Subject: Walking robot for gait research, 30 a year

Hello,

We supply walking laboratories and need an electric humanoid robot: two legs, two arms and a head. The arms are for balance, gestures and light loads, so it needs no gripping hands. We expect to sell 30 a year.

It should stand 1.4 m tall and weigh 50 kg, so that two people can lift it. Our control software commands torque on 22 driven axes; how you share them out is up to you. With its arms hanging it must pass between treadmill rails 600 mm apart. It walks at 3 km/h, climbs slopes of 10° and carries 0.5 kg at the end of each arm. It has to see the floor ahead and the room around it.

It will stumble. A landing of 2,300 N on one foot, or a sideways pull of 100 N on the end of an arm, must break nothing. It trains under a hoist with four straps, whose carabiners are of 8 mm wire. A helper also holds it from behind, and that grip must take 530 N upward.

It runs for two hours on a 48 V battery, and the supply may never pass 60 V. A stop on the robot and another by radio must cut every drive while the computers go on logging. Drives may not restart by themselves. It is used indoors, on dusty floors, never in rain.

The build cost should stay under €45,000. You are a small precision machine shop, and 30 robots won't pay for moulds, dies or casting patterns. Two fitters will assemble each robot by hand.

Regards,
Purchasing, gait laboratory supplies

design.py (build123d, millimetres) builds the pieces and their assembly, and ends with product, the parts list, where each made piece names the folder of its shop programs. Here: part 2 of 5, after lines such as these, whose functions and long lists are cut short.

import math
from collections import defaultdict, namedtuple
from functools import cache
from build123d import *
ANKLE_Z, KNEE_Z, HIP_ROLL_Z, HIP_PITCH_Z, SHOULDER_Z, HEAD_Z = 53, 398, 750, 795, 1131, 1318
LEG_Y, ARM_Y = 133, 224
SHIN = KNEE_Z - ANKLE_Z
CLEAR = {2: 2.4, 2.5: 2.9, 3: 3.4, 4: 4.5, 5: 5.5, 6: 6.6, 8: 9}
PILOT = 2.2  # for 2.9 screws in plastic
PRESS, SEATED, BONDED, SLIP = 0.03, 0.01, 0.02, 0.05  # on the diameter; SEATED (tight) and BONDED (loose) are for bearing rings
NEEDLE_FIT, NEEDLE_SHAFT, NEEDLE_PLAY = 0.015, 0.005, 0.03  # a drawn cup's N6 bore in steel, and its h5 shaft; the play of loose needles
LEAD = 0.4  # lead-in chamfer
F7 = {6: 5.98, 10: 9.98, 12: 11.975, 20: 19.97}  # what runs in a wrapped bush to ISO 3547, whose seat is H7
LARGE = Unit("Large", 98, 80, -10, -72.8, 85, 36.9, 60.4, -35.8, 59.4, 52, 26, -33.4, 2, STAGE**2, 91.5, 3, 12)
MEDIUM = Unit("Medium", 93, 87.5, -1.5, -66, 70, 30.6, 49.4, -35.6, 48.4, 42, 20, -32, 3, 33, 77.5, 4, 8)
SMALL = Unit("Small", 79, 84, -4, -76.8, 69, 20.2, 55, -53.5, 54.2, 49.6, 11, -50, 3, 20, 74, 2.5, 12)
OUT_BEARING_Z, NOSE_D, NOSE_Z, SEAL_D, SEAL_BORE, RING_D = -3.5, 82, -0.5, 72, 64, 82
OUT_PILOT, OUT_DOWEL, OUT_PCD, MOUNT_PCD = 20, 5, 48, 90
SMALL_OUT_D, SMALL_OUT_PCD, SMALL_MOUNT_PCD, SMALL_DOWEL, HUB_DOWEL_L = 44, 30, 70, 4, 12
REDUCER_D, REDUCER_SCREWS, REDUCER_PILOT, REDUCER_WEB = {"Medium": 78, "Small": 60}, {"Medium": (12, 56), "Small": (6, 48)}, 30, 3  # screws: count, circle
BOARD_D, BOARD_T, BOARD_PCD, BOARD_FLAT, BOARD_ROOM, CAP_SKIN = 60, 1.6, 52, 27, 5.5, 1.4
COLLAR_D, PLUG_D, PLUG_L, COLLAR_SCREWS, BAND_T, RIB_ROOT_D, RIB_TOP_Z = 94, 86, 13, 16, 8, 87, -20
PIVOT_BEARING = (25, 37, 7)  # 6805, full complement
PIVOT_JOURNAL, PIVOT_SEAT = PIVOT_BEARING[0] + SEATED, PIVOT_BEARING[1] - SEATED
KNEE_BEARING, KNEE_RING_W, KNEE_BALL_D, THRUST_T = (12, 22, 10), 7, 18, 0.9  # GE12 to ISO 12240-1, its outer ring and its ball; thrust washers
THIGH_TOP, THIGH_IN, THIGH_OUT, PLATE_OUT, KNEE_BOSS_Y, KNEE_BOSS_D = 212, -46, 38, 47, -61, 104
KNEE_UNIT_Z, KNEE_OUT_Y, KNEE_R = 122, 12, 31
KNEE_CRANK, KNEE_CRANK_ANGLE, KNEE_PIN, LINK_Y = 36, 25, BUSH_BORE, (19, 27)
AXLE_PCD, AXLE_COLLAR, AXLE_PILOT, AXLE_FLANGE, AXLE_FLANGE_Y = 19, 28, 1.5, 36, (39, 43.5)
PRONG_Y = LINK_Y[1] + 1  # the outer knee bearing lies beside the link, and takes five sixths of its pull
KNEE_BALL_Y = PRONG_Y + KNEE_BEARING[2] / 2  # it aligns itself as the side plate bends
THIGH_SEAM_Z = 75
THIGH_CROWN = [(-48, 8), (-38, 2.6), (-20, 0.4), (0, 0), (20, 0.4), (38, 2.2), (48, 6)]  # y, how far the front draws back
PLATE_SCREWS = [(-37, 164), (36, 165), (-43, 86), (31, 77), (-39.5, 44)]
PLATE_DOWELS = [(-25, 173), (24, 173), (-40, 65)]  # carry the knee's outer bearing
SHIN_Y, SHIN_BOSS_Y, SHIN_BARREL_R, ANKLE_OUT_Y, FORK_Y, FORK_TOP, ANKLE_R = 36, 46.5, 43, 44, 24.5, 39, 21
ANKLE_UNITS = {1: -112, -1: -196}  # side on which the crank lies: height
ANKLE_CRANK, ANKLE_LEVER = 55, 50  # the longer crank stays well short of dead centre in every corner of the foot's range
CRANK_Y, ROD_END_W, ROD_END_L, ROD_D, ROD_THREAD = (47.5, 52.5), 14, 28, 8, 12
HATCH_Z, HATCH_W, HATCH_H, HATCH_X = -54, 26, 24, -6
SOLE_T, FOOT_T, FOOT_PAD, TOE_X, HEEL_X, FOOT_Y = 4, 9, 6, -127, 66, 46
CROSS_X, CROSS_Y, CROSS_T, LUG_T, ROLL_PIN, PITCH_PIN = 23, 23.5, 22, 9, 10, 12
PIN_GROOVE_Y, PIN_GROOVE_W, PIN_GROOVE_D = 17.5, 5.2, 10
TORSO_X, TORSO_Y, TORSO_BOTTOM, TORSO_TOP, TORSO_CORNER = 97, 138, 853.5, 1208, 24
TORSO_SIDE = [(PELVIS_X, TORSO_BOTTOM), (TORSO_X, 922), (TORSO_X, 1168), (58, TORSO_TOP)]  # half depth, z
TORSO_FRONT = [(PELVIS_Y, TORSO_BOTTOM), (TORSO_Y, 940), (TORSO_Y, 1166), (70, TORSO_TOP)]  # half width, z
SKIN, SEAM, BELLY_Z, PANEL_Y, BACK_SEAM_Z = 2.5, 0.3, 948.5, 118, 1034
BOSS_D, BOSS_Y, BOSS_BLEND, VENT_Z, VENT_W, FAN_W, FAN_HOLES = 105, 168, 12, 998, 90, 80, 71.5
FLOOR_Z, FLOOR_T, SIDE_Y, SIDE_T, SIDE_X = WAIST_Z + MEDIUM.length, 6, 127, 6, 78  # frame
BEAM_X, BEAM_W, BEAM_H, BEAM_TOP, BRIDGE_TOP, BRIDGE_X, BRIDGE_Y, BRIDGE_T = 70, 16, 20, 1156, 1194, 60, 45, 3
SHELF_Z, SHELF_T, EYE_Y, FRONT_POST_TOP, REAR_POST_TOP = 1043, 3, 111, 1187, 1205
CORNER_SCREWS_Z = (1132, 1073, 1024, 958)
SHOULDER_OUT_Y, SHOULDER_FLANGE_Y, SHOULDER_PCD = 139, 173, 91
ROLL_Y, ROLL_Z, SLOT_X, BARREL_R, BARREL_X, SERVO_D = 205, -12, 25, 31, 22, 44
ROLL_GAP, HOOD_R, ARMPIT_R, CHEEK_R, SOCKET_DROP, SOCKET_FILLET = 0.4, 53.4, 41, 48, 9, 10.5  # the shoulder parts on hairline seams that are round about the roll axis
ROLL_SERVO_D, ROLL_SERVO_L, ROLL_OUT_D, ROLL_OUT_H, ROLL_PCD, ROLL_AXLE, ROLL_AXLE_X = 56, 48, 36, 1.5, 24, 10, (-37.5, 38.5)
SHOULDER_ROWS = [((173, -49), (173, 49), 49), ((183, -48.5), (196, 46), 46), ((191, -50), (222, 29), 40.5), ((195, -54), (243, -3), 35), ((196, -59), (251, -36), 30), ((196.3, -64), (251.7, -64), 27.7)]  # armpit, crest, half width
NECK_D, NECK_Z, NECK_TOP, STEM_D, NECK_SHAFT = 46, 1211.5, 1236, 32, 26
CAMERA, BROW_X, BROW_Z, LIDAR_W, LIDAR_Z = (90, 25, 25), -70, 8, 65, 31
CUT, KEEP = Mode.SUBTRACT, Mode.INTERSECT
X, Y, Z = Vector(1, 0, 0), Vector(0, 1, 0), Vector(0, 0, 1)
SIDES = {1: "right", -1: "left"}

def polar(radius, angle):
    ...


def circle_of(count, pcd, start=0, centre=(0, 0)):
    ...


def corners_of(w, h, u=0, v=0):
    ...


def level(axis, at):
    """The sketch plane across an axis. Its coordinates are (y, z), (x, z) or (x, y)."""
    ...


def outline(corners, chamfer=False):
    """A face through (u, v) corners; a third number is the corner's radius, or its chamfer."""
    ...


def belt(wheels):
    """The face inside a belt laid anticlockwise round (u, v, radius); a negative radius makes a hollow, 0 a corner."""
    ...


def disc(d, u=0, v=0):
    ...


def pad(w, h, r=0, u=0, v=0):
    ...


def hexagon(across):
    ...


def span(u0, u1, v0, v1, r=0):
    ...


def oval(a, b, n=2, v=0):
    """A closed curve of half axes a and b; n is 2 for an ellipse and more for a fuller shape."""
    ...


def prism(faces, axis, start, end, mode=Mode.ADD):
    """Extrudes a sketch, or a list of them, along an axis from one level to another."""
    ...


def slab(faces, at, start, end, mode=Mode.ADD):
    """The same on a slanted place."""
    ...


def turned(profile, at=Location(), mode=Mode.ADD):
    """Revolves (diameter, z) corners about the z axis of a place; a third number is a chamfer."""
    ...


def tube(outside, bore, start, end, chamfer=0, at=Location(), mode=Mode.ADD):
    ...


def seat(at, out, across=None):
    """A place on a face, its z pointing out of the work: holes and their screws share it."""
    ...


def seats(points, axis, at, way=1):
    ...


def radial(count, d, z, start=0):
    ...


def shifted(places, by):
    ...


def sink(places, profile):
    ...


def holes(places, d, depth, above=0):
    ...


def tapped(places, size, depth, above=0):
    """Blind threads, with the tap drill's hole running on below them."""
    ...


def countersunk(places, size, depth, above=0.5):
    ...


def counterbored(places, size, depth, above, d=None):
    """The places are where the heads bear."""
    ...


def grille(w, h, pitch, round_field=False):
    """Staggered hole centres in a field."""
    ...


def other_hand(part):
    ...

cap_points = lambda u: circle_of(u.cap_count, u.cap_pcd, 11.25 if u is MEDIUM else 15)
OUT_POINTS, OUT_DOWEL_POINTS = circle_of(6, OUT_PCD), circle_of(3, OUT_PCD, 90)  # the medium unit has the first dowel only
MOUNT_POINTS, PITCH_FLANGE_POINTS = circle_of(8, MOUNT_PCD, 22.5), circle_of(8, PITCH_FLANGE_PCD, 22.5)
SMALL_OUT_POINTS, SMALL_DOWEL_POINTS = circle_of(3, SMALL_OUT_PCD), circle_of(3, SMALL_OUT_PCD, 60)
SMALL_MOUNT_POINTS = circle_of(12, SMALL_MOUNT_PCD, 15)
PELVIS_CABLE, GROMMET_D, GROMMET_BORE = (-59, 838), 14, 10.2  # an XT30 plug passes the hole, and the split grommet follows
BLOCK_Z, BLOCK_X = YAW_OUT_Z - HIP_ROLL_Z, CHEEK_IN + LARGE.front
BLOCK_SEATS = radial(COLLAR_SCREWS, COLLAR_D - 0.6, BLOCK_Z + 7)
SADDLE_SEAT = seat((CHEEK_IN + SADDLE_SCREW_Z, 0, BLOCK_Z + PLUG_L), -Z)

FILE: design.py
def make_hip_block():
    """A saddle under the roll unit, a ring for its nose, and the collar for the yaw hub."""
    with BuildPart() as piece:
        tube(COLLAR_D, 0, BLOCK_Z - 0.7, -44)
        prism(disc(LARGE.d + 2 * SLIP), "x", -60, BLOCK_X, CUT)
        prism(span(-60, 60, -50, 0), "x", BLOCK_X + 5, 60, CUT)
        prism([disc(LARGE.d), span(-34, 34, -44, -30)], "x", BLOCK_X, BLOCK_X + 5)
        prism(disc(NOSE_D), "x", BLOCK_X, BLOCK_X + 5, CUT)
        prism(disc(PLUG_D), "z", BLOCK_Z - 1, BLOCK_Z + PLUG_L, CUT)
        holes(seats(MOUNT_POINTS, "x", BLOCK_X + 5), CLEAR[4], 5)
        countersunk(BLOCK_SEATS, 4, 5)
        countersunk([SADDLE_SEAT], 5, 6)  # holds the unit's far end down, so that the ring isn't bent
    return piece.part


# ================================================================ thigh
THIGH_SEATS = radial(COLLAR_SCREWS, COLLAR_D - 0.6, THIGH_TOP - 7)
AXLE_POINTS = circle_of(3, AXLE_PCD, 90)
KNEE_PIN_POINT = polar(KNEE_CRANK, KNEE_CRANK_ANGLE - 90)
KNEE_WEB_Y = KNEE_OUT_Y + LARGE.front
KNEE_MOUNT_POINTS = [(u, KNEE_UNIT_Z + v) for u, v in MOUNT_POINTS]
THIGH_CABLE, LINK_ROOM_CABLE = (0, 183), (-14, 22)


def thigh_outline(inset):
    """Seen from the side; the front draws back by inset toward the edges, the back by a quarter of it."""
    back, top = inset / 4, THIGH_TOP + 20
    return belt([(0, 0, KNEE_R - back), (90, 45, -60 - back), (0, KNEE_UNIT_Z, 55 - back), (44 - back, top, 0), (inset - 46, top, 0), (94 + inset, 135, 150), (inset - 6, 35, 40)])


def thigh_seam():
    """A fine groove across the front, over the knee."""
    front = lambda inset: (thigh_outline(inset) & span(-70, 0, THIGH_SEAM_Z, THIGH_SEAM_Z + 0.01)).bounding_box().min.X
    path = Edge.make_spline([Vector(front(inset) - 1.1, y, THIGH_SEAM_Z) for y, inset in THIGH_CROWN])
    return Solid.sweep(Plane(path @ 0, z_dir=path % 0) * disc(3.2), Wire([path]))


def make_thigh_right():
    neck, seam = THIGH_TOP - 14, thigh_seam()
    with BuildPart() as piece:
        add(Solid.make_loft([level("y", y) * thigh_outline(inset).outer_wire() for y, inset in THIGH_CROWN]))
        add(seam, mode=CUT)
        turned([(0, -40), (144, -40), (144, 146), (COLLAR_D - 3, neck), (0, neck)], mode=KEEP)
        prism(span(-70, 70, -50, THIGH_TOP), "y", THIGH_IN - 5, THIGH_IN, CUT)
        prism(span(-70, 70, -50, THIGH_TOP), "y", THIGH_OUT, THIGH_OUT + 15, CUT)
        tube(COLLAR_D, 0, neck - 6, THIGH_TOP)
        prism(disc(KNEE_BOSS_D, 0, KNEE_UNIT_Z), "y", KNEE_BOSS_Y, -25)
        prism(disc(LARGE.d + 0.2, 0, KNEE_UNIT_Z), "y", KNEE_BOSS_Y, KNEE_WEB_Y, CUT)
        prism(disc(NOSE_D, 0, KNEE_UNIT_Z), "y", KNEE_WEB_Y, THIGH_OUT, CUT)
        prism([disc(99, 0, KNEE_UNIT_Z), span(-33, 26, 50, 100)], "y", KNEE_WEB_Y + 5, THIGH_OUT, CUT)  # room for crank and link
        prism(outline([(-70, -40), (70, -40), (70, 56), (26, 56), (26, 69, 10.5), (-35, 69, 10.5), (-35, 33), (-70, 33)]), "y", -THIGH_OUT, THIGH_OUT, CUT)
        holes(seats(KNEE_MOUNT_POINTS, "y", KNEE_WEB_Y + 5), CLEAR[4], 5)
        holes(seats([(0, 0)], "y", -THIGH_OUT), AXLE_COLLAR, AXLE_PILOT)
        countersunk(seats(AXLE_POINTS, "y", THIGH_IN, -1), 4, 8)
        tapped(seats(PLATE_SCREWS, "y", THIGH_OUT), 3, 8)
        prism(disc(PLUG_D), "z", THIGH_TOP - 18.5, THIGH_TOP, CUT)
        prism(disc(70), "z", 175, THIGH_TOP, CUT)
        holes(seats([THIGH_CABLE], "y", THIGH_IN - 1, -1), GROMMET_D, 20, 2)
        holes(seats([LINK_ROOM_CABLE], "z", 175), 12, 10)  # cable to the shin
        holes(seats(PLATE_DOWELS, "y", THIGH_OUT), OUT_DOWEL - PRESS, 7)
        holes(seats(corners_of(30, 21, -8, 54), "x", -52, -1), 2.6, 17)  # for cable ties
        countersunk(THIGH_SEATS, 4, 5)
    return piece.part


def make_thigh_left():
    return other_hand(make_thigh_right())


def plate_outline(inset):
    return belt([(0, 0, 30.4 - inset), (90, 45, -60.6 - inset), (0, KNEE_UNIT_Z, 54.4 - inset), (-1, 145.5, 46 - inset), (-4, 128, 50 - inset), (-3.8, 35, 40 - inset)])


def make_side_plate_right():
    with BuildPart() as piece:
        prism(plate_outline(0), "y", THIGH_OUT, THIGH_OUT + 4)
        add(Solid.make_loft([level("y", y) * plate_outline(inset).outer_wire() for y, inset in ((THIGH_OUT + 4, 0), (PLATE_OUT, 5))], ruled=True))
        prism(belt([(0, 84, 24), (0, KNEE_UNIT_Z + 6, 36)]), "y", THIGH_OUT, THIGH_OUT + 5.5, CUT)
        holes(seats([(0, 0)], "y", THIGH_OUT, -1), AXLE_FLANGE, AXLE_FLANGE_Y[1] - THIGH_OUT)
        countersunk(seats(AXLE_POINTS, "y", PLATE_OUT), 4, 9)
        counterbored(seats(PLATE_SCREWS, "y", THIGH_OUT + 3), 3, 3, 7, 6)
        holes(seats(PLATE_DOWELS, "y", THIGH_OUT, -1), OUT_DOWEL + PRESS, 5.5)
    return piece.part


def make_side_plate_left():
    return other_hand(make_side_plate_right())


def make_knee_axle():
    """On z = 0 it bears in the cheek's recess."""
    bore, width = PIVOT_JOURNAL, PIVOT_BEARING[2]
    with BuildPart() as piece:
        turned([(0, 0), (AXLE_COLLAR - SLIP, 0, LEAD), (AXLE_COLLAR - SLIP, 3.5), (bore, 3.5), (bore, 3.5 + width, LEAD), (0, 3.5 + width)])
        holes(seats(AXLE_POINTS, "z", 0, -1), 4, 3.5 + width)
    return piece.part


def make_outer_knee_axle():
    """On z = 0 its flange bears in the side plate's recess. Its journal is greased, and floats outward in its bearing."""
    inner, outer = AXLE_FLANGE_Y
    flange, journal, tip = AXLE_FLANGE - BONDED, KNEE_BEARING[0] - BONDED, outer - PRONG_Y
    shoulder = tip - KNEE_BEARING[2]
    with BuildPart() as piece:
        turned([(0, 0), (flange, 0, LEAD), (flange, outer - inner), (14.5, outer - inner), (14.5, shoulder), (journal, shoulder), (journal, tip, LEAD), (0, tip)])
        holes(seats(AXLE_POINTS, "z", 0, -1), 4, outer - inner)
    return piece.part


def make_knee_bearing(outer):
    """About the ball's centre."""
    bore, outside, width = KNEE_BEARING
    with BuildPart() as piece:
        if outer:
            tube(outside, 0, -KNEE_RING_W / 2, KNEE_RING_W / 2, 0.3)
            add(Solid.make_sphere((KNEE_BALL_D + SLIP) / 2), mode=CUT)
        else:
            add(Solid.make_sphere(KNEE_BALL_D / 2))
            tube(outside, bore, -width / 2, width / 2, mode=KEEP)
    return piece.part


CRANK_T, CRANK_PIN_TOP = LINK_Y[0] - 0.5 - KNEE_OUT_Y, LINK_Y[1] + 0.3 - KNEE_OUT_Y
KNEE_CRANK_POINT = polar(KNEE_CRANK, 270)


def make_knee_crank():
    """In one piece with its pin."""
    with BuildPart() as piece:
        prism(belt([(0, 0, SEAL_BORE / 2 + 1), (*KNEE_CRANK_POINT, 12)]), "z", 0, CRANK_T)
        prism(disc(F7[KNEE_PIN], *KNEE_CRANK_POINT), "z", CRANK_T, CRANK_PIN_TOP)
        countersunk(seats(OUT_POINTS, "z", CRANK_T - 0.2), 5, CRANK_T)
        holes(seats(OUT_DOWEL_POINTS, "z", CRANK_T), OUT_DOWEL - PRESS, CRANK_T)
        tapped(seats([KNEE_CRANK_POINT], "z", CRANK_PIN_TOP), 5, 8)
    return piece.part


def make_knee_link():
    """Bowed forward, to stay inside the thigh's back."""
    t = LINK_Y[1] - LINK_Y[0]
    with BuildPart() as piece:
        prism(belt([(0, 0, 11), (19, 41, -30), (19, KNEE_UNIT_Z - 41, -30), (0, KNEE_UNIT_Z, 11), (1, KNEE_UNIT_Z - 42, 30), (1, 42, 30)]), "z", 0, t)
        holes(seats([(0, 0), (0, KNEE_UNIT_Z)], "z", t), KNEE_PIN + 2, t)
    return piece.part


# ================================================================ shin and foot
HATCH_POINTS = corners_of(HATCH_W, HATCH_H, HATCH_X, HATCH_Z)
CABLE_SLOT = (-26, 5)
KNEE_SEAT = KNEE_BEARING[1] - PRESS
SHIN_CABLE, SHIN_CABLE_D, SHIN_WAY_Y = (-32, -154), 14, 8
SHIN_SCREWS, SHIN_SCREW_Y = [(-27, -309), (15, -309), (-39, -222), (-28, -73)], SHIN_Y - 3  # for a guard
TIE_X, TIE_Z = (-3, 6), -255


def shin_front(inset):
    return [(48 + inset, -120, 100), (48 + inset, -225, 100), (inset - 2, -296, 45)]


def make_shin_right():
    upper, lower = ANKLE_UNITS[1], ANKLE_UNITS[-1]
    bevel = lambda inset: belt([(inset + 14, -400, 45), (90, -400, 0), (90, 60, 0), (inset + 6, 40, 31), *shin_front(inset)])
    with BuildPart() as piece:
        prism(belt([(0, -SHIN, ANKLE_R), (75, -268, -56), (0, lower, SHIN_BARREL_R), (45, (upper + lower) / 2, -14), (0, upper, SHIN_BARREL_R), (52, -54, -30), (0, 0, KNEE_R), *shin_front(0)]), "y", -SHIN_Y, SHIN_Y)
        add(Solid.make_loft([level("y", y) * bevel(inset).outer_wire() for y, inset in ((-40, 9), (0, -4.5), (40, 9))], ruled=True), mode=KEEP)
        for side, z in ANKLE_UNITS.items():
            web = side * (ANKLE_OUT_Y + SMALL.front)
            turned([(0, SHIN_Y - 1), (2 * SHIN_BARREL_R - 1, SHIN_Y - 1), (2 * SHIN_BARREL_R - 1, SHIN_BOSS_Y, 2.5), (0, SHIN_BOSS_Y)], seat((0, 0, z), Y * side))
            prism(disc(SMALL.d + 0.2, 0, z), "y", -side * SHIN_Y, web, CUT)
            prism(disc(REDUCER_D["Small"] - 2, 0, z), "y", web, side * SHIN_BOSS_Y, CUT)
            counterbored(seats([(u, z + v) for u, v in SMALL_MOUNT_POINTS], "y", side * (SHIN_BOSS_Y - 3.2), side), 3, 4, 4, 6)
            prism(belt([(*SHIN_CABLE, SHIN_CABLE_D / 2), (SHIN_CABLE[0] / 2, (SHIN_CABLE[1] + z) / 2, 6)]), "y", -side * SHIN_Y, SHIN_WAY_Y if side > 0 else SHIN_Y - 4, CUT)  # to the unit's plugs
            sink(seats([(0, -SHIN)], "y", side * SHIN_Y, side), [(26.5, 0), (26.5, -1.5), (PITCH_PIN + 4 - PRESS, -1.5), (PITCH_PIN + 4 - PRESS, -12)])
            prism(pad(HATCH_W + 6.4, HATCH_H + 5.4, 3.2, HATCH_X, HATCH_Z), "y", side * (SHIN_Y - 1), side * SHIN_Y, CUT)
            tapped(seats(HATCH_POINTS, "y", side * (SHIN_Y - 1), side), 2.5, 6)
        sink(seats([(0, 0)], "y", -SHIN_Y, -1), [(PIVOT_SEAT, 0), (PIVOT_SEAT, -PIVOT_BEARING[2]), (32, -PIVOT_BEARING[2]), (32, -20)])
        prism(disc(KNEE_BEARING[1] + 10), "y", PRONG_Y, boss := KNEE_BALL_Y + KNEE_RING_W / 2)
        sink(seats([(0, 0)], "y", boss), [(KNEE_SEAT, 0), (KNEE_SEAT, -KNEE_RING_W), (KNEE_BALL_D, -KNEE_RING_W), (KNEE_BALL_D, PRONG_Y - boss)])
        prism(span(LINK_Y[0] - 1.5, PRONG_Y, -48, 50, 5.2), "x", -15.5, 40, CUT)
        prism(span(*CABLE_SLOT, -66, 50, 10.5), "x", -22, 45, CUT)
        prism(pad(HATCH_W - 7, HATCH_H + 1, 7.5, HATCH_X, HATCH_Z), "y", -SHIN_Y, SHIN_Y, CUT)
        holes(seats([KNEE_PIN_POINT], "y", SHIN_Y), KNEE_PIN, SHIN_Y - CABLE_SLOT[1])
        holes(seats([SHIN_CABLE], "y", SHIN_Y), SHIN_CABLE_D, 2 * SHIN_Y)
        prism(span(-13, 4, upper + 26, HATCH_Z, 5.2), "y", -SHIN_Y, SHIN_WAY_Y, CUT)  # the cable goes on round the upper unit's waist
        tapped(seats(SHIN_SCREWS, "y", SHIN_SCREW_Y), 3, 7)
        holes(seats(SHIN_SCREWS, "y", SHIN_Y), 6, SHIN_Y - SHIN_SCREW_Y)
        prism([pad(5, 11, 2.1, x, TIE_Z) for x in TIE_X], "y", -SHIN_Y, 1 - FORK_Y, CUT)
        tapped(seats([(x, TIE_Z + v) for x in TIE_X for v in (10, -10)], "y", -SHIN_Y, -1), 2.5, 5)
        prism(span(-60, 60, -FORK_Y, FORK_Y), "z", -SHIN - 30, FORK_TOP - SHIN, CUT)
        prism(span(-38, 14, -FORK_Y + 0.5, FORK_Y - 0.5, 10.5), "z", FORK_TOP - SHIN, 96 - SHIN, CUT)
    return piece.part


def make_shin_left():
    return other_hand(make_shin_right())


def make_shin_hatch():
    with BuildPart() as piece:
        prism(pad(HATCH_W + 6, HATCH_H + 5, 3), "z", 0, 1)
        prism([pad(1.2, 14, 0.59, 3 * k, 4) for k in range(-3, 4)] + [pad(9, 18, 4, 0, -15)], "z", 0, 1, CUT)
        holes(seats(corners_of(HATCH_W, HATCH_H), "z", 1), CLEAR[2.5], 1)
    return piece.part


def make_ankle_crank():
    foot, top = (y - ANKLE_OUT_Y for y in CRANK_Y)
    with BuildPart() as piece:
        prism(disc(SMALL_OUT_D), "z", 0, foot)
        prism(belt([(0, 0, SMALL_OUT_D / 2 + 3), (ANKLE_CRANK, 0, 9)]), "z", foot, top)
        prism(disc(13, ANKLE_CRANK), "z", foot - 2, foot)  # more thread for the rod's bolt
        prism(disc(SMALL_OUT_D - 2), "z", top - 2.5, top, CUT)
        holes(seats(SMALL_OUT_POINTS, "z", top), CLEAR[5], top)
        holes(seats(SMALL_DOWEL_POINTS, "z", top), SMALL_DOWEL - PRESS, top)
        holes(seats([(ANKLE_CRANK, 0)], "z", top), 6, top)
    return piece.part


rod_span = lambda side: math.hypot(SHIN + ANKLE_UNITS[side], ANKLE_CRANK - ANKLE_LEVER)
rod_lean = lambda side: math.degrees(math.asin((ANKLE_CRANK - ANKLE_LEVER) / rod_span(side)))


def make_push_rod(side):
    length = round(rod_span(side) - 2 * (ROD_END_L - ROD_THREAD))
    with BuildPart() as piece:
        tube(ROD_D, 0, 0, length, 0.3)
        tapped([Pos(0, 0, length), seat((0, 0, 0), -Z)], 6, ROD_THREAD + 2)
    return piece.part


def make_rod_end_eye():
    """The ball's centre is the origin; its bolt runs along y, the rod along -z."""
    with BuildPart() as piece:
        prism(disc(18), "y", -2.75, 2.75)
        turned([(0, -7), (5, -7), (6, -10), (6, -ROD_END_L, 0.6), (0, -ROD_END_L)])
        add(Solid.make_sphere(6.4, Plane.XZ), mode=CUT)
    return piece.part


def make_rod_end_ball():
    with BuildPart() as piece:
        add(Solid.make_sphere(6.35))
        tube(8.4, 0, -ROD_END_W / 2, ROD_END_W / 2)
        holes([Pos(0, 0, ROD_END_W / 2)], 6.05, ROD_END_W)
    return piece.part


PIN_SCREW_SEATS = seats([(way * PIN_GROOVE_Y, 0) for way in SIDES], "x", -CROSS_T / 2, -1)


def make_ankle_cross():
    arm = CROSS_T / 2
    with BuildPart() as piece:
        corners = [(CROSS_X, arm), (arm, arm, 3.5), (arm, CROSS_Y), (-arm, CROSS_Y), (-arm, arm, 3.5), (-CROSS_X, arm)]
        prism(outline(corners + [(-c[0], -c[1], *c[2:]) for c in corners]), "z", -arm, arm)
        holes(seats([(0, 0)], "x", CROSS_X), ROLL_PIN + 4 - NEEDLE_FIT, 2 * CROSS_X)
        holes(seats([(0, 0)], "y", CROSS_Y), PITCH_PIN + BONDED, 2 * CROSS_Y)
        holes(PIN_SCREW_SEATS, 5, arm)
    return piece.part


def make_pitch_pin():
    """Its black head lies in the shin's cheek. It slides through its needles into the cross, where a set screw bears in its groove."""
    head, d = SHIN_Y - 1.3, PITCH_PIN - NEEDLE_SHAFT
    with BuildPart() as piece:
        turned([(0, 8), (d, 8, LEAD), (d, head), (26, head), (26, SHIN_Y + 0.3, LEAD), (0, SHIN_Y + 0.3)])
        tube(PITCH_PIN + 1, PIN_GROOVE_D, PIN_GROOVE_Y - PIN_GROOVE_W / 2, PIN_GROOVE_Y + PIN_GROOVE_W / 2, mode=CUT)
    return piece.part


LUG_OUT = CROSS_X + 1 + LUG_T
ROLL_PIN_END = LUG_OUT + 0.1  # its washer seats on it, and doesn't draw the lugs on to the cross


def make_roll_pin():
    with BuildPart() as piece:
        turned([(0, -ROLL_PIN_END), (ROLL_PIN - 0.01, -ROLL_PIN_END, LEAD), (ROLL_PIN - 0.01, LUG_OUT), (16, LUG_OUT), (16, LUG_OUT + 2, 0.8), (0, LUG_OUT + 2)])
        tapped([seat((0, 0, -ROLL_PIN_END), -Z)], 5, 10)
    return piece.part


def foot_outline():
    half = [(TOE_X, FOOT_Y - 2, 6), (-68, FOOT_Y + 1, 6), (-44, 31, 30), (2, 31, 30), (24, CRANK_Y[1], 4), (HEEL_X, CRANK_Y[1], 5)]
    return outline([(x, -y, r) for x, y, r in half] + half[::-1])


def make_foot():
    """Origin at the ankle's centre."""
    under = SOLE_T - ANKLE_Z
    top = under + FOOT_T
    with BuildPart() as piece:
        prism(foot_outline(), "z", under, top)
        prism(span(-40, 40, -25, 25, 5), "z", top, top + FOOT_PAD)
        prism([span(TOE_X + 8, -66, s * 3, s * 38, 8) for s in SIDES] + [span(-58, 58, -20, 20, 8)], "z", under, under + 5, CUT)
        for way in (1, -1):
            prism(outline([(-13, top), (13, top), (13, 13, 12.99), (-13, 13, 12.99)]), "x", way * (CROSS_X + 1), way * LUG_OUT)
            prism(outline([(ANKLE_LEVER - 8, top), (ANKLE_LEVER + 8, top), (ANKLE_LEVER + 8, 8, 7.99), (ANKLE_LEVER - 8, 8, 7.99)]), "y", way * (CRANK_Y[1] - LUG_T), way * CRANK_Y[1])
            holes(seats([(0, 0)], "x", way * LUG_OUT, way), ROLL_PIN, LUG_T)
            holes(seats([(ANKLE_LEVER, 0)], "y", way * CRANK_Y[1], way), 6, LUG_T)
    return piece.part


def make_sole():
    with BuildPart() as piece:
        prism(foot_outline(), "z", 0, SOLE_T)
    return piece.part


# ================================================================ torso shell; its pieces have their origin on the floor
def eased(rows, z, blend=8):
    """The half size at a height, along a polyline whose corners are eased over +-blend."""
    slopes = [(b[0] - a[0]) / (b[1] - a[1]) for a, b in zip(rows, rows[1:])]
    ramp = lambda t: 0 if t < -blend else t if t > blend else (t + blend) ** 2 / (4 * blend)
    return rows[0][0] + slopes[0] * (z - rows[0][1]) + sum((q - p) * ramp(z - row[1]) for p, q, row in zip(slopes, slopes[1:], rows[1:]))


def torso_section(z, inset):
    sizes = [eased(rows, z) - inset * math.hypot(1, eased(rows, z + 0.5) - eased(rows, z - 0.5)) for rows in (TORSO_SIDE, TORSO_FRONT)]
    return pad(2 * sizes[0], 2 * sizes[1], TORSO_CORNER - inset - max(0, 914 - z, 4 * (z - 1176) / 3) / 6)


@cache
def torso_skin(inset=0):
    section = lambda z: Pos(0, 0, z) * torso_section(z, inset).outer_wire()
    zones = [(TORSO_BOTTOM - bool(inset), 914), (914, 921, 928, 934, 941, 948), (948, 1158), (1158, 1162, 1167, 1172, 1176), (1176, TORSO_TOP - inset)]
    with BuildPart() as skin:
        add([Solid.make_loft([section(z) for z in zone], ruled=len(zone) == 2) for zone in zones])
    return skin.part


def on_slope(rows, k, z, way, across=0):
    """A place on the k-th slope of the front or back (TORSO_SIDE) or of a side (TORSO_FRONT); its x is level and its y runs uphill."""
    (a, za), (b, zb) = rows[k], rows[k + 1]
    out = X * way if rows is TORSO_SIDE else Y * way
    return seat(out * eased(rows, z) + Z * z + Z.cross(out) * across, out * (zb - za) - Z * (b - a), Z.cross(out))


def spots(at, points, depth=0):
    return [at * Pos(u, v, -depth) for u, v in points]


def panel_outline(way, grow=0):
    """Behind, a tongue of the belly rises into its hem."""
    tongue = [(52 - grow, 936 - grow, 2), (52 - grow, 928 - grow, 2)] if way > 0 else []
    half = [*tongue, (PANEL_Y + grow, 928 - grow, 20), (PANEL_Y + grow, 1160, 14), (50 + grow, 1201, 0), (50 + grow, 1220, 0)]
    return outline(half + [(-y, z, r) for y, z, r in half[::-1]])


def back_seam(grow):
    """The back's two panels interlock, each with a tongue for every other screw."""
    steps = [(BACK_PITCH * (k - 3.5 + side) + (grow if (k + side) % 2 else -grow), BACK_SEAM_Z + (5 if k % 2 == 0 else -5) + grow) for k in range(7) for side in (0, 1)]
    return outline([(-150, 900), (150, 900), (150, steps[-1][1]), *steps[-2:0:-1], (-150, steps[0][1])])

BACK_PITCH, PANEL_X = 31, 42
BACK_SEATS = seats([(BACK_PITCH * k, BACK_SEAM_Z) for k in range(-3, 4)], "x", TORSO_X)
HEM_SEATS = {-1: seats([(y, 935) for y in (-61, 0, 61)], "x", -TORSO_X, -1), 1: seats([(y, 935) for y in (-60, 60)], "x", TORSO_X)}
CREST_SEATS = {way: seats([(way * 51, y) for y in (-31, 31)], "z", TORSO_TOP - 2) for way in (1, -1)}
BELLY_POSTS = corners_of(74, 207)
BELLY_CAMERA, BELLY_HATCH = on_slope(TORSO_SIDE, 0, 897, -1), on_slope(TORSO_SIDE, 0, 888, 1)
CRADLE_POINTS, HATCH_CORNERS = corners_of(62, 32), [(-76, 19), (76, 19), (46, -22), (-46, -22)]
SPEAKER, SPEAKER_POINTS = on_slope(TORSO_SIDE, 2, 1186, -1), corners_of(62, 21)
PORTS = [on_slope(TORSO_SIDE, 2, z, 1, y) for y, z in ((-29, 1193), (29, 1193), (0, 1182))]
PORT_POINTS = [(-14, 0), (14, 0)]
AERIAL, COIL_AERIAL = (38, 57), (48, 72)
VENT_POINTS = corners_of(84, 49) + corners_of(49, 84)
RECESS, RECESS_DEPTH = (132, 36, -2, 1092), 5
SERVICE, SERVICE_POINTS = (-88, 1090), [(0, -10), (0, 10)]
METER, ROCKER, SLOT, STOP_SWITCH, XT30, XT90 = (46, 28), (21, 15), (30, 12), (21, 15), (9, 14), (13, 24)
PANEL = [("Meter", METER, y, 1132, 0) for y in (-68, 66)] + [("Stop switch", STOP_SWITCH, 9, 1133, 0), ("Service socket", XT30, *SERVICE, 0), ("Charging port", XT90, 80, 1089, 0)]
PANEL += [("Start switch", ROCKER, -50, 1083, RECESS_DEPTH)] + [("Rocker switch", ROCKER, y, 1083, RECESS_DEPTH) for y in (-18, 13, 44)]
PANEL += [("Display", SLOT, y, 1100, RECESS_DEPTH) for y in (-46, -3)] + [("Main switch", SLOT, 40, 1100, RECESS_DEPTH)]
SERVICE_SEATS = spots(seat((TORSO_X, *SERVICE), X, Y), SERVICE_POINTS)


def shell():
    add(torso_skin())
    add(torso_skin(SKIN), mode=CUT)


def without_panels():
    for way in (1, -1):
        prism(panel_outline(way, SEAM), "x", way * (PANEL_X - SEAM), way * 110, CUT)


def hatch_outline(grow):
    return outline([(u + u / abs(u) * (9 + 1.9 * grow if v > 0 else 2 + 0.6 * grow), v + v / abs(v) * (5 + grow), 4) for u, v in HATCH_CORNERS])


def make_belly():
    with BuildPart() as piece:
        shell()
        prism(pad(300, 300), "z", BELLY_Z - SEAM, 1300, CUT)
        prism(torso_section(TORSO_BOTTOM + 1, SKIN), "z", TORSO_BOTTOM, TORSO_BOTTOM + 3, CUT)  # blunts the rim
        without_panels()
        for way, places in HEM_SEATS.items():
            for y in (p.position.Y for p in places):
                prism(outline([(way * x, z) for x, z in ((93.5, 918), (95, 926), (94.5, 926), (94.5, 941), (86, 941), (86, 925))]), "y", y - 7, y + 7)
            holes(shifted(places, -SKIN), PILOT, 9)
        for x, y in BELLY_POSTS:
            prism(outline([(y + u * y / abs(y), z) for u, z in ((-6, 898.2), (6, 910.8), (6, FLOOR_Z), (-6, FLOOR_Z))]), "x", x - 5, x + 5)
        holes(seats(BELLY_POSTS, "z", FLOOR_Z), PILOT, 12)
        slab(pad(80, 14, 6.9), BELLY_CAMERA, -4, 1, CUT)
        holes(spots(BELLY_CAMERA, CRADLE_POINTS), 3.2, 4)
        slab(hatch_outline(4), BELLY_HATCH, -9, -1)
        slab(hatch_outline(SEAM), BELLY_HATCH, -2, 1, CUT)
        slab(hatch_outline(-9), BELLY_HATCH, -10, 1, CUT)
        holes(spots(BELLY_HATCH, HATCH_CORNERS), PILOT, 10)
        for side in SIDES:
            at = on_slope(TORSO_FRONT, 0, 886, side)
            holes(spots(at, grille(30, 22, 5)), 2.4, 4, 1)
            holes(spots(at, corners_of(48, 28)), 3, 4, 1)
            holes(spots(at, corners_of(32, 28)), 5.5, 4, 1)
            slab(pad(5, 18, 2.4, -side * 40), at, -4, 1, CUT)
    return piece.part


def make_belly_hatch():
    with BuildPart() as piece:
        prism(hatch_outline(0), "z", -2, 0)
        holes(seats(HATCH_CORNERS, "z", 0), 3.2, 2)
    return piece.part


def make_camera_cradle():
    """Holds the belly camera against its window; z = 0 is the inside of the wall."""
    with BuildPart() as piece:
        prism(pad(CAMERA[0] + 5, 38, 6), "z", -CAMERA[2] - 3, 0)
        prism(pad(CAMERA[0] + 0.4, CAMERA[1] + 0.4, 12), "z", -CAMERA[2], 0, CUT)
        prism(pad(16, 12, 3, 30), "z", -CAMERA[2] - 3, 0, CUT)
        holes(seats(CRADLE_POINTS, "z", 0), PILOT, 10)
    return piece.part


CORNER_SEATS = [seat((way * 85, SIDE_Y + SIDE_T / 2, z), X * way) for way in (1, -1) for z in CORNER_SCREWS_Z]


def make_side_shell_right():
    shoulder = seat((0, 0, SHOULDER_Z), Y)
    with BuildPart() as bosses:
        for way in (1, -1):
            prism([span(124, 140, z - 5, z + 5) for z in CORNER_SCREWS_Z], "x", way * SIDE_X, way * TORSO_X)
        add(torso_skin(1), mode=KEEP)
    with BuildPart() as piece:
        add(torso_skin())
        tube(BOSS_D, 0, 100, BOSS_Y, 1, shoulder)
        fillet([e for e in piece.edges() if all(abs(math.hypot(p.X, p.Z - SHOULDER_Z) - BOSS_D / 2) < 0.01 and p.Y < TORSO_Y + 1 for p in (e @ 0, e @ 0.5, e @ 1))], BOSS_BLEND)
        add(torso_skin(SKIN), mode=CUT)
        tube(BOSS_D - 2 * SKIN, 0, 95, BOSS_Y + 1, 0, shoulder, CUT)
        add(bosses.part)
        prism(span(-150, 150, SEAM / 2, 200), "z", BELLY_Z, 1300, KEEP)
        without_panels()
        holes(CORNER_SEATS, CLEAR[3], 8)
        for at in CORNER_SEATS:
            x, y, z = at.position
            prism(belt([(y, z, 3.25), (TORSO_Y + 2, z, 3.25)]), "x", x, 1.2 * x, CUT)  # the heads' pockets open to the side, and leave no feather edge
        prism(pad(VENT_W + 2 * SEAM, VENT_W + 2 * SEAM, 3, 0, VENT_Z), "y", TORSO_Y - 5, TORSO_Y + 1, CUT)
        prism([disc(19, -BEAM_X, EYE_Y), disc(27, BEAM_X, EYE_Y), disc(51)], "z", 1160, 1220, CUT)
        at = on_slope(TORSO_FRONT, 2, 1196, 1)
        holes(spots(at, grille(40, 26, 6)) + spots(at, corners_of(54, 28)), 3, 4, 1)
        holes(seats([AERIAL], "z", TORSO_TOP), 6.4, SKIN + 1)
        holes(seats([COIL_AERIAL], "z", TORSO_TOP), 2.5, 12)
    return piece.part


def make_side_shell_left():
    return other_hand(make_side_shell_right())


def make_vent_plate():
    t = TORSO_Y - SIDE_Y - SIDE_T
    with BuildPart() as piece:
        prism(pad(VENT_W, VENT_W, 2.7), "z", 0, t)
        prism(disc(76), "z", 0, t - 2, CUT)
        prism([disc(3.6, *p) for p in grille(70, 70, 5.4, True)] + [disc(3, *p) for p in FAN_POINTS], "z", 0, t, CUT)
        countersunk(seats(VENT_POINTS, "z", t), 3, t)
    return piece.part


def panel(way):
    """The front or the back of the shell, with the bosses that stand on the bridge."""
    shell()
    prism(panel_outline(way), "x", way * PANEL_X, way * 110, KEEP)
    prism([disc(10, p.position.X, p.position.Y) for p in CREST_SEATS[way]], "z", BRIDGE_TOP, TORSO_TOP - 1)
    counterbored(CREST_SEATS[way], 3, 13, 3)


def make_chest_panel():
    with BuildPart() as piece:
        panel(-1)
        holes(HEM_SEATS[-1], 3.2, 4, 1)
        holes(spots(SPEAKER, grille(42, 20, 4.4)), 2.2, 4, 1)
        holes(spots(SPEAKER, SPEAKER_POINTS), CLEAR[3], 4, 1)
        holes([on_slope(TORSO_SIDE, 2, 1189, -1, 49 * side) for side in SIDES], 2, 4, 1)
    return piece.part


def make_control_panel():
    w, h, y, z = RECESS
    with BuildPart() as piece:
        panel(1)
        prism(back_seam(SEAM / 2), "x", 80, 110, CUT)
        prism(pad(w + 4, h + 4, 4, y, z), "x", TORSO_X - RECESS_DEPTH - SKIN, TORSO_X - 1)
        prism(pad(w, h, 2, y, z), "x", TORSO_X - RECESS_DEPTH, TORSO_X + 1, CUT)
        prism([pad(size[0] - 2, size[1] - 2, 0, y, z) for _, size, y, z, _ in PANEL], "x", 80, 110, CUT)
        holes(BACK_SEATS[1::2], CLEAR[3], 4, 1)
        holes(SERVICE_SEATS, CLEAR[2.5], 4, 1)
        for at in PORTS:
            slab(pad(17, 8, 1), at, -4, 1, CUT)
            holes(spots(at, PORT_POINTS), CLEAR[3], 4, 1)
    return piece.part


def make_back_panel():
    with BuildPart() as piece:
        shell()
        prism(panel_outline(1), "x", PANEL_X, 110, KEEP)
        prism(back_seam(-SEAM / 2), "x", 80, 110, KEEP)
        holes(BACK_SEATS[::2], CLEAR[3], 4, 1)
        holes(HEM_SEATS[1], 3.2, 4, 1)
    return piece.part


# ================================================================ torso frame
DECK_Z = FLOOR_Z + FLOOR_T
FLOOR_HUB_D, FLOOR_CORNER, FLOOR_RIB, FLOOR_RIB_H, FLOOR_RAIL = 104, (64, 121), 10, 25, 12  # where a rib meets its rail; its width and greatest height; the rail's section
WALL_POINTS = [(way * x, DECK_Z - FLOOR_RAIL / 2) for way in (1, -1) for x in (38, 53, 68)]
WAIST_POINTS = [(u, -v) for u, v in cap_points(MEDIUM)]
BATTERY, BATTERY_POINTS, BATTERY_FOOT = (146, 176, 60), corners_of(120, 188), 10
SHOULDER_POINTS = circle_of(12, SHOULDER_PCD, 15)
SHOULDER_CABLE, SHOULDER_CABLE_D = polar(40.5, 270), GROMMET_D  # an XT30 plug passes beside the unit, and the split bush follows
BEAM_POINTS = [(way * BEAM_X, BEAM_TOP - BEAM_H / 2 + v) for way in (1, -1) for v in (-5, 5)]
SHELF_POINTS = [(x, SHELF_Z + 12) for x in (-55, 0, 55)]
FAN_POINTS = corners_of(FAN_HOLES, FAN_HOLES)


def make_floor_plate():
    """A hub round the waist unit's plug, and four deep ribs from it to the rails that carry the frame's sides."""
    (x, y), rail = FLOOR_CORNER, FLOOR_T - FLOOR_RAIL
    half = [(SIDE_X, -SIDE_Y, 3), (SIDE_X, -104, 12), (42, -48, 12), (FLOOR_HUB_D / 2, 0), (42, 48, 12), (SIDE_X, 104, 12), (SIDE_X, SIDE_Y, 3)]
    with BuildPart() as ribs:
        prism([belt([(way * x, y, FLOOR_RIB / 2), (-way * x, -y, FLOOR_RIB / 2)]) for way in (1, -1)] + [disc(FLOOR_HUB_D)], "z", FLOOR_T - FLOOR_RIB_H, 0)
        prism([span(-SIDE_X, SIDE_X, side * SIDE_Y, side * (SIDE_Y - FLOOR_RAIL), 3) for side in SIDES], "z", FLOOR_T - FLOOR_RIB_H, 0)
        fillet([e for e in ribs.edges().filter_by(Axis.Z) if 20 < abs(e.center().Y) < SIDE_Y - FLOOR_RAIL + 0.1 and abs(e.center().X) < SIDE_X - 4], 5.2)
        for side in SIDES:
            prism(outline([(side * 55, FLOOR_T - FLOOR_RIB_H), (side * 111, rail, 20), (side * SIDE_Y, rail), (side * SIDE_Y, FLOOR_T - FLOOR_RIB_H)]), "x", -SIDE_X, SIDE_X, CUT)
    with BuildPart() as piece:
        prism([outline(half + [(-c[0], -c[1], *c[2:]) for c in half]), disc(FLOOR_HUB_D)], "z", 0, FLOOR_T)
        add(ribs.part)
        sink([Pos(0, 0, FLOOR_T)], [(62, 0), (62, -FLOOR_T), (PLUG_D, -FLOOR_T), (PLUG_D, -FLOOR_T - PLUG_L), (COLLAR_D, -FLOOR_T - PLUG_L), (COLLAR_D, -FLOOR_RIB_H)])
        prism([outline([(-15, side * 58, 10), (15, side * 58, 10), (44, side * 113, 16), (-44, side * 113, 16)]) for side in SIDES], "z", 0, FLOOR_T, CUT)
        countersunk(seats(WAIST_POINTS, "z", FLOOR_T), 4, FLOOR_T)
        tapped([p for side in SIDES for p in seats([(x, z - FLOOR_Z) for x, z in WALL_POINTS], "y", side * SIDE_Y, side)], 4, 9.2)
        holes(seats(BELLY_POSTS, "z", FLOOR_T), 3.2, FLOOR_T)
        holes(seats(BATTERY_POINTS, "z", FLOOR_T), 4, FLOOR_T)
    return piece.part


def make_frame_side():
    """Drawn in (x, height), with its thickness along z."""
    top = lambda points, z=0: seats([(u, v + z) for u, v in points], "z", SIDE_T)
    with BuildPart() as piece:
        prism(outline([(-SIDE_X, DECK_Z - FLOOR_RAIL - 1, 3), (SIDE_X, DECK_Z - FLOOR_RAIL - 1, 3), (SIDE_X, BEAM_TOP + 1, 3), (-SIDE_X, BEAM_TOP + 1, 3)]), "z", 0, SIDE_T)
        prism(disc(99, 0, SHOULDER_Z), "z", 0, SIDE_T)
        prism([disc(SMALL.d + 1, 0, SHOULDER_Z), disc(76, 0, VENT_Z), disc(SHOULDER_CABLE_D, SHOULDER_CABLE[0], SHOULDER_Z + SHOULDER_CABLE[1])], "z", 0, SIDE_T, CUT)
        prism([pad(22, 34, 6, 56 * way, 1086) for way in (1, -1)] + [pad(16, 44, 6, 58 * way, VENT_Z + 2) for way in (1, -1)], "z", 0, SIDE_T, CUT)
        holes(top(SHOULDER_POINTS, SHOULDER_Z), 4, SIDE_T)
        holes(top(VENT_POINTS, VENT_Z), 3, SIDE_T)
        countersunk(top(FAN_POINTS, VENT_Z) + top(BEAM_POINTS + WALL_POINTS), 4, SIDE_T)
        countersunk(top(SHELF_POINTS), 3, SIDE_T)
        tapped([seat((way * SIDE_X, z, SIDE_T / 2), X * way) for way in (1, -1) for z in CORNER_SCREWS_Z], 3, 7)
    return piece.part


BRIDGE_FEET, SPACER_Y, SPACER_L = (-30, 30), 36, 25


def make_beam():
    """Along y, its top on z = 0."""
    with BuildPart() as piece:
        prism(span(-BEAM_W / 2, BEAM_W / 2, -BEAM_H, 0), "y", -SIDE_Y, SIDE_Y)
        for side in SIDES:
            tapped(seats([(0, z - BEAM_TOP) for _, z in BEAM_POINTS[:2]], "y", side * SIDE_Y, side), 4, 8)
            holes(seats([(0, side * EYE_Y)], "z", 0), 8, BEAM_H)
            tapped(seats([(0, side * SPACER_Y)], "z", -BEAM_H, -1), 3, 7)
        tapped(seats([(0, y) for y in BRIDGE_FEET], "z", 0), 4, 9)
    return piece.part


NECK_POINTS = circle_of(4, 40, 45)


def make_bridge():
    """A bent hat over the beams, for the neck servo and the top of the panels."""
    t, foot = BRIDGE_T, BEAM_X + BEAM_W / 2
    half = [(foot, BEAM_TOP), (foot, BEAM_TOP + t), (BRIDGE_X, BEAM_TOP + t, t), (BRIDGE_X, BRIDGE_TOP, 2 * t)]
    under = [(BRIDGE_X - t, BRIDGE_TOP - t, t), (BRIDGE_X - t, BEAM_TOP, 2 * t)]
    flip = lambda cs: [(-c[0], *c[1:]) for c in cs[::-1]]
    with BuildPart() as piece:
        prism(outline(half + flip(half) + flip(under) + under), "y", -BRIDGE_Y, BRIDGE_Y)
        holes([Pos(0, 0, BRIDGE_TOP)], NECK_SHAFT + 2, t)
        holes(seats(NECK_POINTS, "z", BRIDGE_TOP), CLEAR[3], t)
        holes(shifted(CREST_SEATS[1] + CREST_SEATS[-1], -12), 3, t)
        holes(seats([(way * BEAM_X, y) for way in (1, -1) for y in BRIDGE_FEET], "z", BEAM_TOP + t), CLEAR[4], t)
    return piece.part


COMPUTER, COMPUTER_AT, SHELF_X, SHELF_LIP, SHELF_TONGUE = (104, 100, 42), [(-22, 60), (-22, -60)], 76, 17, 106
COMPUTER_POINTS = corners_of(84, 80)
SHELF_UNITS = {"Contactor": ((34, 44, 38), (53, -72)), "Converter": ((34, 62, 22), (53, 64)), "Inertial sensor": ((30, 30, 14), (53, 0)), "Radio stop": ((30, 26, 16), (53, -33)),
               "Brake chopper": ((34, 24, 42), (53, -108))}
unit_points = lambda size: [(0, way * (size[1] / 2 - 6)) for way in (1, -1)]


def shelf_windows():
    return [pad(56, 56, 8, *p) for p in COMPUTER_AT] + [pad(60, 14, 6, -36), pad(12, 76, 5, 79)]


def make_shelf():
    """Bent up to the frame's sides, and down behind the back panels' seam."""
    t, top, rear = SHELF_T, SHELF_Z + SHELF_T, TORSO_X - SKIN
    with BuildPart() as piece:
        half = [(SIDE_Y, SHELF_Z, 2 * t), (SIDE_Y, SHELF_Z + SHELF_LIP), (SIDE_Y - t, SHELF_Z + SHELF_LIP), (SIDE_Y - t, top, t)]
        prism(outline(half + [(-c[0], *c[1:]) for c in half[::-1]]), "x", -SHELF_X, SHELF_X)
        prism(outline([(SHELF_X, SHELF_Z), (rear - t, SHELF_Z, t), (rear - t, top - SHELF_LIP), (rear, top - SHELF_LIP), (rear, top, 2 * t), (SHELF_X, top)]), "y", -SHELF_TONGUE, SHELF_TONGUE)
        prism(shelf_windows(), "z", SHELF_Z, top, CUT)
        holes(seats([(x + u, y + v) for x, y in COMPUTER_AT for u, v in COMPUTER_POINTS], "z", top), CLEAR[3], t)
        holes(seats([(x + u, y + v) for size, (x, y) in SHELF_UNITS.values() for u, v in unit_points(size)], "z", top), CLEAR[3], t)
        holes(shifted(BACK_SEATS, -SKIN), 3, t)
        for side in SIDES:
            holes(seats(SHELF_POINTS, "y", side * SIDE_Y, side), 3, t)
    return piece.part


HANDLE_D, HANDLE_TILT, HANDLE_REACH, HANDLE_BEND, HANDLE_Z, HANDLE_SOCKET = 16, 27, 62, 32, 1187, 10
POST_HEX = (16, 8)  # across flats, height


def make_front_post():
    """Its hexagon shows under the eye bolt."""
    height = FRONT_POST_TOP - BEAM_TOP
    with BuildPart() as piece:
        tube(18, 8.5, 0, height, 0.5)
        prism((disc(24) - outline(hexagon(POST_HEX[0]))).faces(), "z", height - POST_HEX[1], height, CUT)
    return piece.part


def make_rear_post():
    with BuildPart() as piece:
        tube(26, 8.8, 0, REAR_POST_TOP - BEAM_TOP, 0.8)  # the bore takes up the scatter of the bent handle
        slab(disc(HANDLE_D), Pos(0, 0, HANDLE_Z - BEAM_TOP) * Rot(0, 90 - HANDLE_TILT, 0), HANDLE_SOCKET, 25, CUT)
    return piece.part


def make_handle():
    with BuildPart() as piece:
        with BuildLine() as path:
            FilletPolyline((HANDLE_SOCKET, -EYE_Y), (HANDLE_REACH, -EYE_Y), (HANDLE_REACH, EYE_Y), (HANDLE_SOCKET, EYE_Y), radius=HANDLE_BEND)
        sweep(level("x", HANDLE_SOCKET) * disc(HANDLE_D, -EYE_Y), path.wire())
    return piece.part


def make_eye_bolt(length):
    with BuildPart() as piece:
        turned([(0, -length), (8, -length, 0.8), (8, 0), (19, 0), (19, 4), (12, 7), (0, 7)])
        add(Solid.make_torus(13.5, 3.3, Plane((0, 0, 19), z_dir=X)))
    return piece.part


POWER_BOARD, POWER_POINTS = (150, 100), corners_of(2 * BEAM_X, 2 * SPACER_Y)
SOCKET_Y, BUS_SOCKET_Y, CHOPPER_SOCKET = 36, 45, (-43.5, -13)
BRANCH_X = {name: 44 - 11.5 * k for k, name in enumerate(("roll", "knee", "ankles", "yaw", "hip", "shoulder", "arm", "trunk"))} | {"computer": -54}


def make_power_board():
    with BuildPart() as piece:
        prism(pad(*POWER_BOARD, 2), "z", 0, BOARD_T)
        holes(seats(POWER_POINTS, "z", BOARD_T), 3.2, BOARD_T)
    return piece.part


# ================================================================ bought units of the torso
def make_box(size, points, thread=3, depth=8):
    """A cased unit on z = 0, with tapped holes under it."""
    with BuildPart() as piece:
        prism(pad(*size[:2], 4), "z", 0, size[2])
        holes(seats(points, "z", 0, -1), thread, min(depth, size[2]))
    return piece.part


def make_battery():
    with BuildPart() as piece:
        prism(pad(*BATTERY[:2], 6), "z", BATTERY_FOOT, BATTERY_FOOT + BATTERY[2])
        prism([pad(14, 22, 3, x, y - math.copysign(5, y)) for x, y in BATTERY_POINTS], "z", 0, BATTERY_FOOT)
        holes(seats(BATTERY_POINTS, "z", BATTERY_FOOT), CLEAR[4], BATTERY_FOOT)
    return piece.part


def make_fan():
    with BuildPart() as piece:
        prism(pad(FAN_W, FAN_W, 4), "z", 0, 20)
        prism(disc(FAN_W - 4), "z", 0, 20, CUT)
        tube(32, 0, 0, 18)
        prism([Rot(0, 0, 90 * k) * span(14, 39, -2, 2) for k in range(4)], "z", 0, 2)
        prism([Rot(0, 0, 360 * k / 7) * outline([(14, -3), (35, -8), (35, 10), (14, 3)]) for k in range(7)], "z", 8, 10)
        holes(seats(FAN_POINTS, "z", 0, -1), 4, 20)
    return piece.part


def make_panel_part(size, depth=11, proud=0):
    """A snap-in meter, switch or socket: its bezel lies on z = 0 and two barbs catch behind the wall."""
    w, h = size
    with BuildPart() as piece:
        prism(pad(w, h, 1), "z", 0, 1.5)
        prism(pad(w - 2.3, h - 2.3), "z", -depth, 0)
        prism(outline([(s * (w / 2 - u), z) for s, cs in ((1, ((1.5, -7), (0.5, -SKIN - 0.1))), (-1, ((0.5, -SKIN - 0.1), (1.5, -7)))) for u, z in cs]), "y", -2.5, 2.5)
        if proud:
            prism(outline([(-w / 2 + 2.5, 1.5), (w / 2 - 2.5, 1.5), (w / 2 - 2.5, 1.5 + proud), (0, 2.2), (-w / 2 + 2.5, 2)]), "y", 2.5 - h / 2, h / 2 - 2.5)
        else:
            prism(pad(w - 5, h - 5), "z", 1, 1.5, CUT)
    return piece.part


def make_switch_guard():
    """Stands round the stop switch's rocker, with its hinge block beside it."""
    w, h = STOP_SWITCH
    with BuildPart() as piece:
        prism(pad(2 * w, h + 3, 1.5, 2 - w / 2), "z", 0, 6)
        prism(pad(w, h, 1), "z", 0, 6, CUT)
        prism(pad(w - 7, h - 2, 1, 1 - w), "z", 2, 6, CUT)
    return piece.part


def make_charging_port():
    """With its lozenge cap on."""
    with BuildPart() as piece:
        add(make_panel_part(XT90))
        prism(belt([(0, -11.5, 6.5), (6, 0, 6), (0, 11.5, 6.5), (-6, 0, 6)]), "z", 0, 5)
    return piece.part


def make_service_socket():
    """Its flange lies behind the wall, whose outside is z = 0."""
    with BuildPart() as piece:
        prism(pad(XT30[0] - 2.3, XT30[1] - 2.3), "z", -11, 0.5)
        prism(pad(XT30[0], 26, 3), "z", -SKIN - 4, -SKIN)
        prism(pad(XT30[0] - 4, XT30[1] - 4), "z", -4, 0.5, CUT)
        holes(seats(SERVICE_POINTS, "z", -SKIN), 2.5, 4)
    return piece.part


def make_blade_aerial():
    with BuildPart() as piece:
        prism(outline([(-9, 0), (9, 0), (9, 32, 3), (-2, 32, 5)]), "y", -2.5, 2.5)
        turned([(0, -7), (6, -7), (6, 0), (10, 0), (10, 2), (0, 2)])
    return piece.part


def make_nut(size, across, height):
    with BuildPart() as piece:
        prism(outline(hexagon(across)), "z", 0, height)
        holes([Pos(0, 0, height)], size, height)
    return piece.part


def make_spacer():
    with BuildPart() as piece:
        prism(outline(circle_of(6, 6.3)), "z", 0, SPACER_L)
        tube(3, 0, SPACER_L, SPACER_L + 6)
        holes([seat((0, 0, 0), -Z)], 3, 8)
    return piece.part


def make_camera():
    """Its glass is on z = 0."""
    w, h, depth = CAMERA
    with BuildPart() as piece:
        prism(pad(w, h, 12.4), "z", -depth, 0)
        prism(pad(w - 5, h - 5, 9.9), "z", -0.5, 0, CUT)
        holes(seats([(x, 0) for x in (-35, -15, 0, 17)], "z", -0.5), 8, 0.8)
        holes(seats([(-22.5, 0), (22.5, 0)], "z", -depth, -1), 3, 6.5)
    return piece.part


# ================================================================ arm
MOUNT_Y = SIDE_Y + SIDE_T
MOUNT_WEB = SHOULDER_OUT_Y + SMALL.front
ROLL_POINTS, ROLL_DOWELS = ([(ROLL_Y + u, ROLL_Z + v) for u, v in (polar(ROLL_PCD / 2, a) for a in angles)] for angles in ((30, 150, 210, 330), (90, 270)))
HUB_NECK, HUB_FLOOR, HUB_HEADS, HUB_CABLE = 150, 158, 149, (-29, -6)  # the arm's cable lies in two loose turns round the neck
SOCKET_FOOT, ARMPIT_Y, CHEEK_X, CHEEK_BOSS_D, SPOT_FACE_X, SPOT_FACE_D = -41, 184, 31, 38, 40, 9.5
HUB_POINTS = [(v, u) for u, v in SMALL_OUT_POINTS]


def make_shoulder_mount():
    """Its z is the robot's y. Twelve long screws hold it to the frame, and show in the gap at the shoulder."""
    top, web = BOSS_Y - 1, MOUNT_WEB + 6
    with BuildPart() as piece:
        turned([(SMALL.d + 0.2, MOUNT_Y, LEAD), (99, MOUNT_Y, LEAD), (99, top, LEAD), (82, top, LEAD), (82, web), (58, web), (58, MOUNT_WEB), (SMALL.d + 0.2, MOUNT_WEB)])
        holes(seats(SHOULDER_POINTS, "z", top), CLEAR[4], top - MOUNT_Y)
        counterbored(seats(SMALL_MOUNT_POINTS, "z", web - 3), 3, 3, 3, 6)
        holes(seats([SHOULDER_CABLE], "z", MOUNT_Y, -1), SHOULDER_CABLE_D, 16)
    return piece.part


@cache
def shoulder_skin():
    """Sections fan round the armpit, from the flange to the sleeve."""
    last, wires = len(SHOULDER_ROWS) - 1, []
    armpit, crest = (Edge.make_spline([Vector(row[2], *row[k]) for row in SHOULDER_ROWS], parameters=list(range(last + 1))) for k in (0, 1))
    for k in range(3 * last + 1):
        a, b = (Vector(curve.geom_adaptor().Value(k / 3)) for curve in (armpit, crest))
        middle, fullness = (a + b) / 2, 2 + 0.2 * math.sin(math.pi * k / 3 / last)
        quarters = [half.trim(*part) for half in oval(a.X, (b - a).length / 2, fullness).edges() for part in ((0, 0.5), (0.5, 1))]
        wires.append(Plane((0, middle.Y, middle.Z), x_dir=X, z_dir=X.cross(b - a)) * Wire(quarters))
    return Solid.make_loft(wires)


def roll_socket(radius, inset=0, start=90, end=270):
    """A crowned drum about the roll axis, as wide as the slot. Its angles run from outward over the top."""
    half, crown = SLOT_X - inset, ROLL_Z + radius - inset
    edge = crown - SOCKET_DROP * (half / SLOT_X) ** 2
    section = Face(Wire([*Wire.make_polygon([(half, edge), (half, ROLL_Z), (-half, ROLL_Z), (-half, edge)], close=False).edges(), Edge.make_three_point_arc((-half, edge), (0, crown), (half, edge))]))
    section = section.fillet_2d(SOCKET_FILLET - inset, [v for v in section.vertices() if v.Y > ROLL_Z + 1])
    axis = Axis((0, ROLL_Y, ROLL_Z), X)
    return Solid.revolve((level("y", ROLL_Y) * section).rotate(axis, start - 90), end - start, axis)


def cap_zone(grow=0):
    """The oval cover, seen from the front."""
    return outline([(198 - grow, 70), (216 - grow, -9 - grow, 28), (262, -44 - grow), (262, 70)])


def make_shoulder_right():
    """Origin on the pitch axis, in the robot's middle. One bent shell from the flange to the sleeve; the arm's head and the cover's middle swing inside it."""
    with BuildPart() as socket:
        add(roll_socket(HOOD_R))
        prism(span(-SLOT_X - 0.1, SLOT_X + 0.1, SOCKET_FOOT, 90, SOCKET_FILLET), "y", SHOULDER_OUT_Y, ARM_Y, KEEP)
    with BuildPart() as piece:
        add(shoulder_skin())
        prism((span(ARMPIT_Y, 270, -90, ROLL_Z) - disc(2 * CHEEK_R, ROLL_Y, ROLL_Z)).faces(), "x", -60, 60, CUT)
        prism(cap_zone(), "x", -60, 60, CUT)
        turned([(0, SHOULDER_OUT_Y), (SMALL_OUT_D, SHOULDER_OUT_Y, LEAD), (SMALL_OUT_D, HUB_NECK), (80, HUB_NECK, LEAD), (80, SHOULDER_FLANGE_Y), (0, SHOULDER_FLANGE_Y)], seat((0, 0, 0), Y))
        prism(outline([(ARMPIT_Y, -90), (270, -90), (270, 90), (ROLL_Y, 90), (ROLL_Y, 0), (ARMPIT_Y, 0)]), "x", -SLOT_X, SLOT_X, CUT)
        add(socket.part, mode=CUT)
        add(roll_socket(ARMPIT_R), mode=CUT)
        prism(span(-SLOT_X, SLOT_X, HUB_NECK + 6, SHOULDER_FLANGE_Y - 0.5, 3.2), "z", -60, -28, CUT)  # lets the cutter out of the socket's foot
        prism(disc(CHEEK_BOSS_D, ROLL_Y, ROLL_Z), "x", SLOT_X, CHEEK_X)
        prism(span(-CHEEK_X, -8, -19, 20, SOCKET_FILLET), "y", HUB_FLOOR, 260, CUT)  # for the cable and the roll servo's plugs
        counterbored(seats(HUB_POINTS, "y", HUB_HEADS), 5, HUB_HEADS - SHOULDER_OUT_Y, 20, 10)
        holes(seats([(v, u) for u, v in SMALL_DOWEL_POINTS], "y", SHOULDER_OUT_Y, -1), SMALL_DOWEL - PRESS, 7)
        holes(seats([HUB_CABLE], "y", HUB_NECK, -1), SHOULDER_CABLE_D, 22)
        counterbored(seats(ROLL_POINTS, "x", SLOT_X + 3.5), 4, 4, 22, 8)
        holes(seats(ROLL_POINTS[2:3], "x", SPOT_FACE_X), SPOT_FACE_D, 0, 6)  # a level start for the drill where the cheek is steepest
        holes(seats(ROLL_DOWELS, "x", SLOT_X), SMALL_DOWEL + PRESS, 1, 20)
        holes(seats([(ROLL_Y, ROLL_Z)], "x", ROLL_AXLE_X[0]), ROLL_AXLE, 0, 90)  # blind in the front cheek
    return piece.part


def make_shoulder_left():
    return other_hand(make_shoulder_right())


def on_barrel(angle, x, r=BARREL_R):
    u, v = polar(1, angle)
    return seat((x, ROLL_Y + r * u, ROLL_Z + r * v), (0, u, v))


BARREL_SCREWS_X = (-12, 12)
CAP_SEATS = [on_barrel(a, x, BARREL_R + 3.4) for a in (62, -2) for x in (-18, 18)]
BARREL_SEATS = [on_barrel(a, x, BARREL_R - 0.2) for a in (34, 146, 200) for x in BARREL_SCREWS_X]
YAW_SERVO_Z, PLUG_ROOM, PLUG_WAY = (-52, -104), (36, -42.5), 16  # over the servo, for its plugs and the elbow's cable: width, top; the way on to the roll servo's side
SLIT_W, SLIT_SAW = 1.2, 32
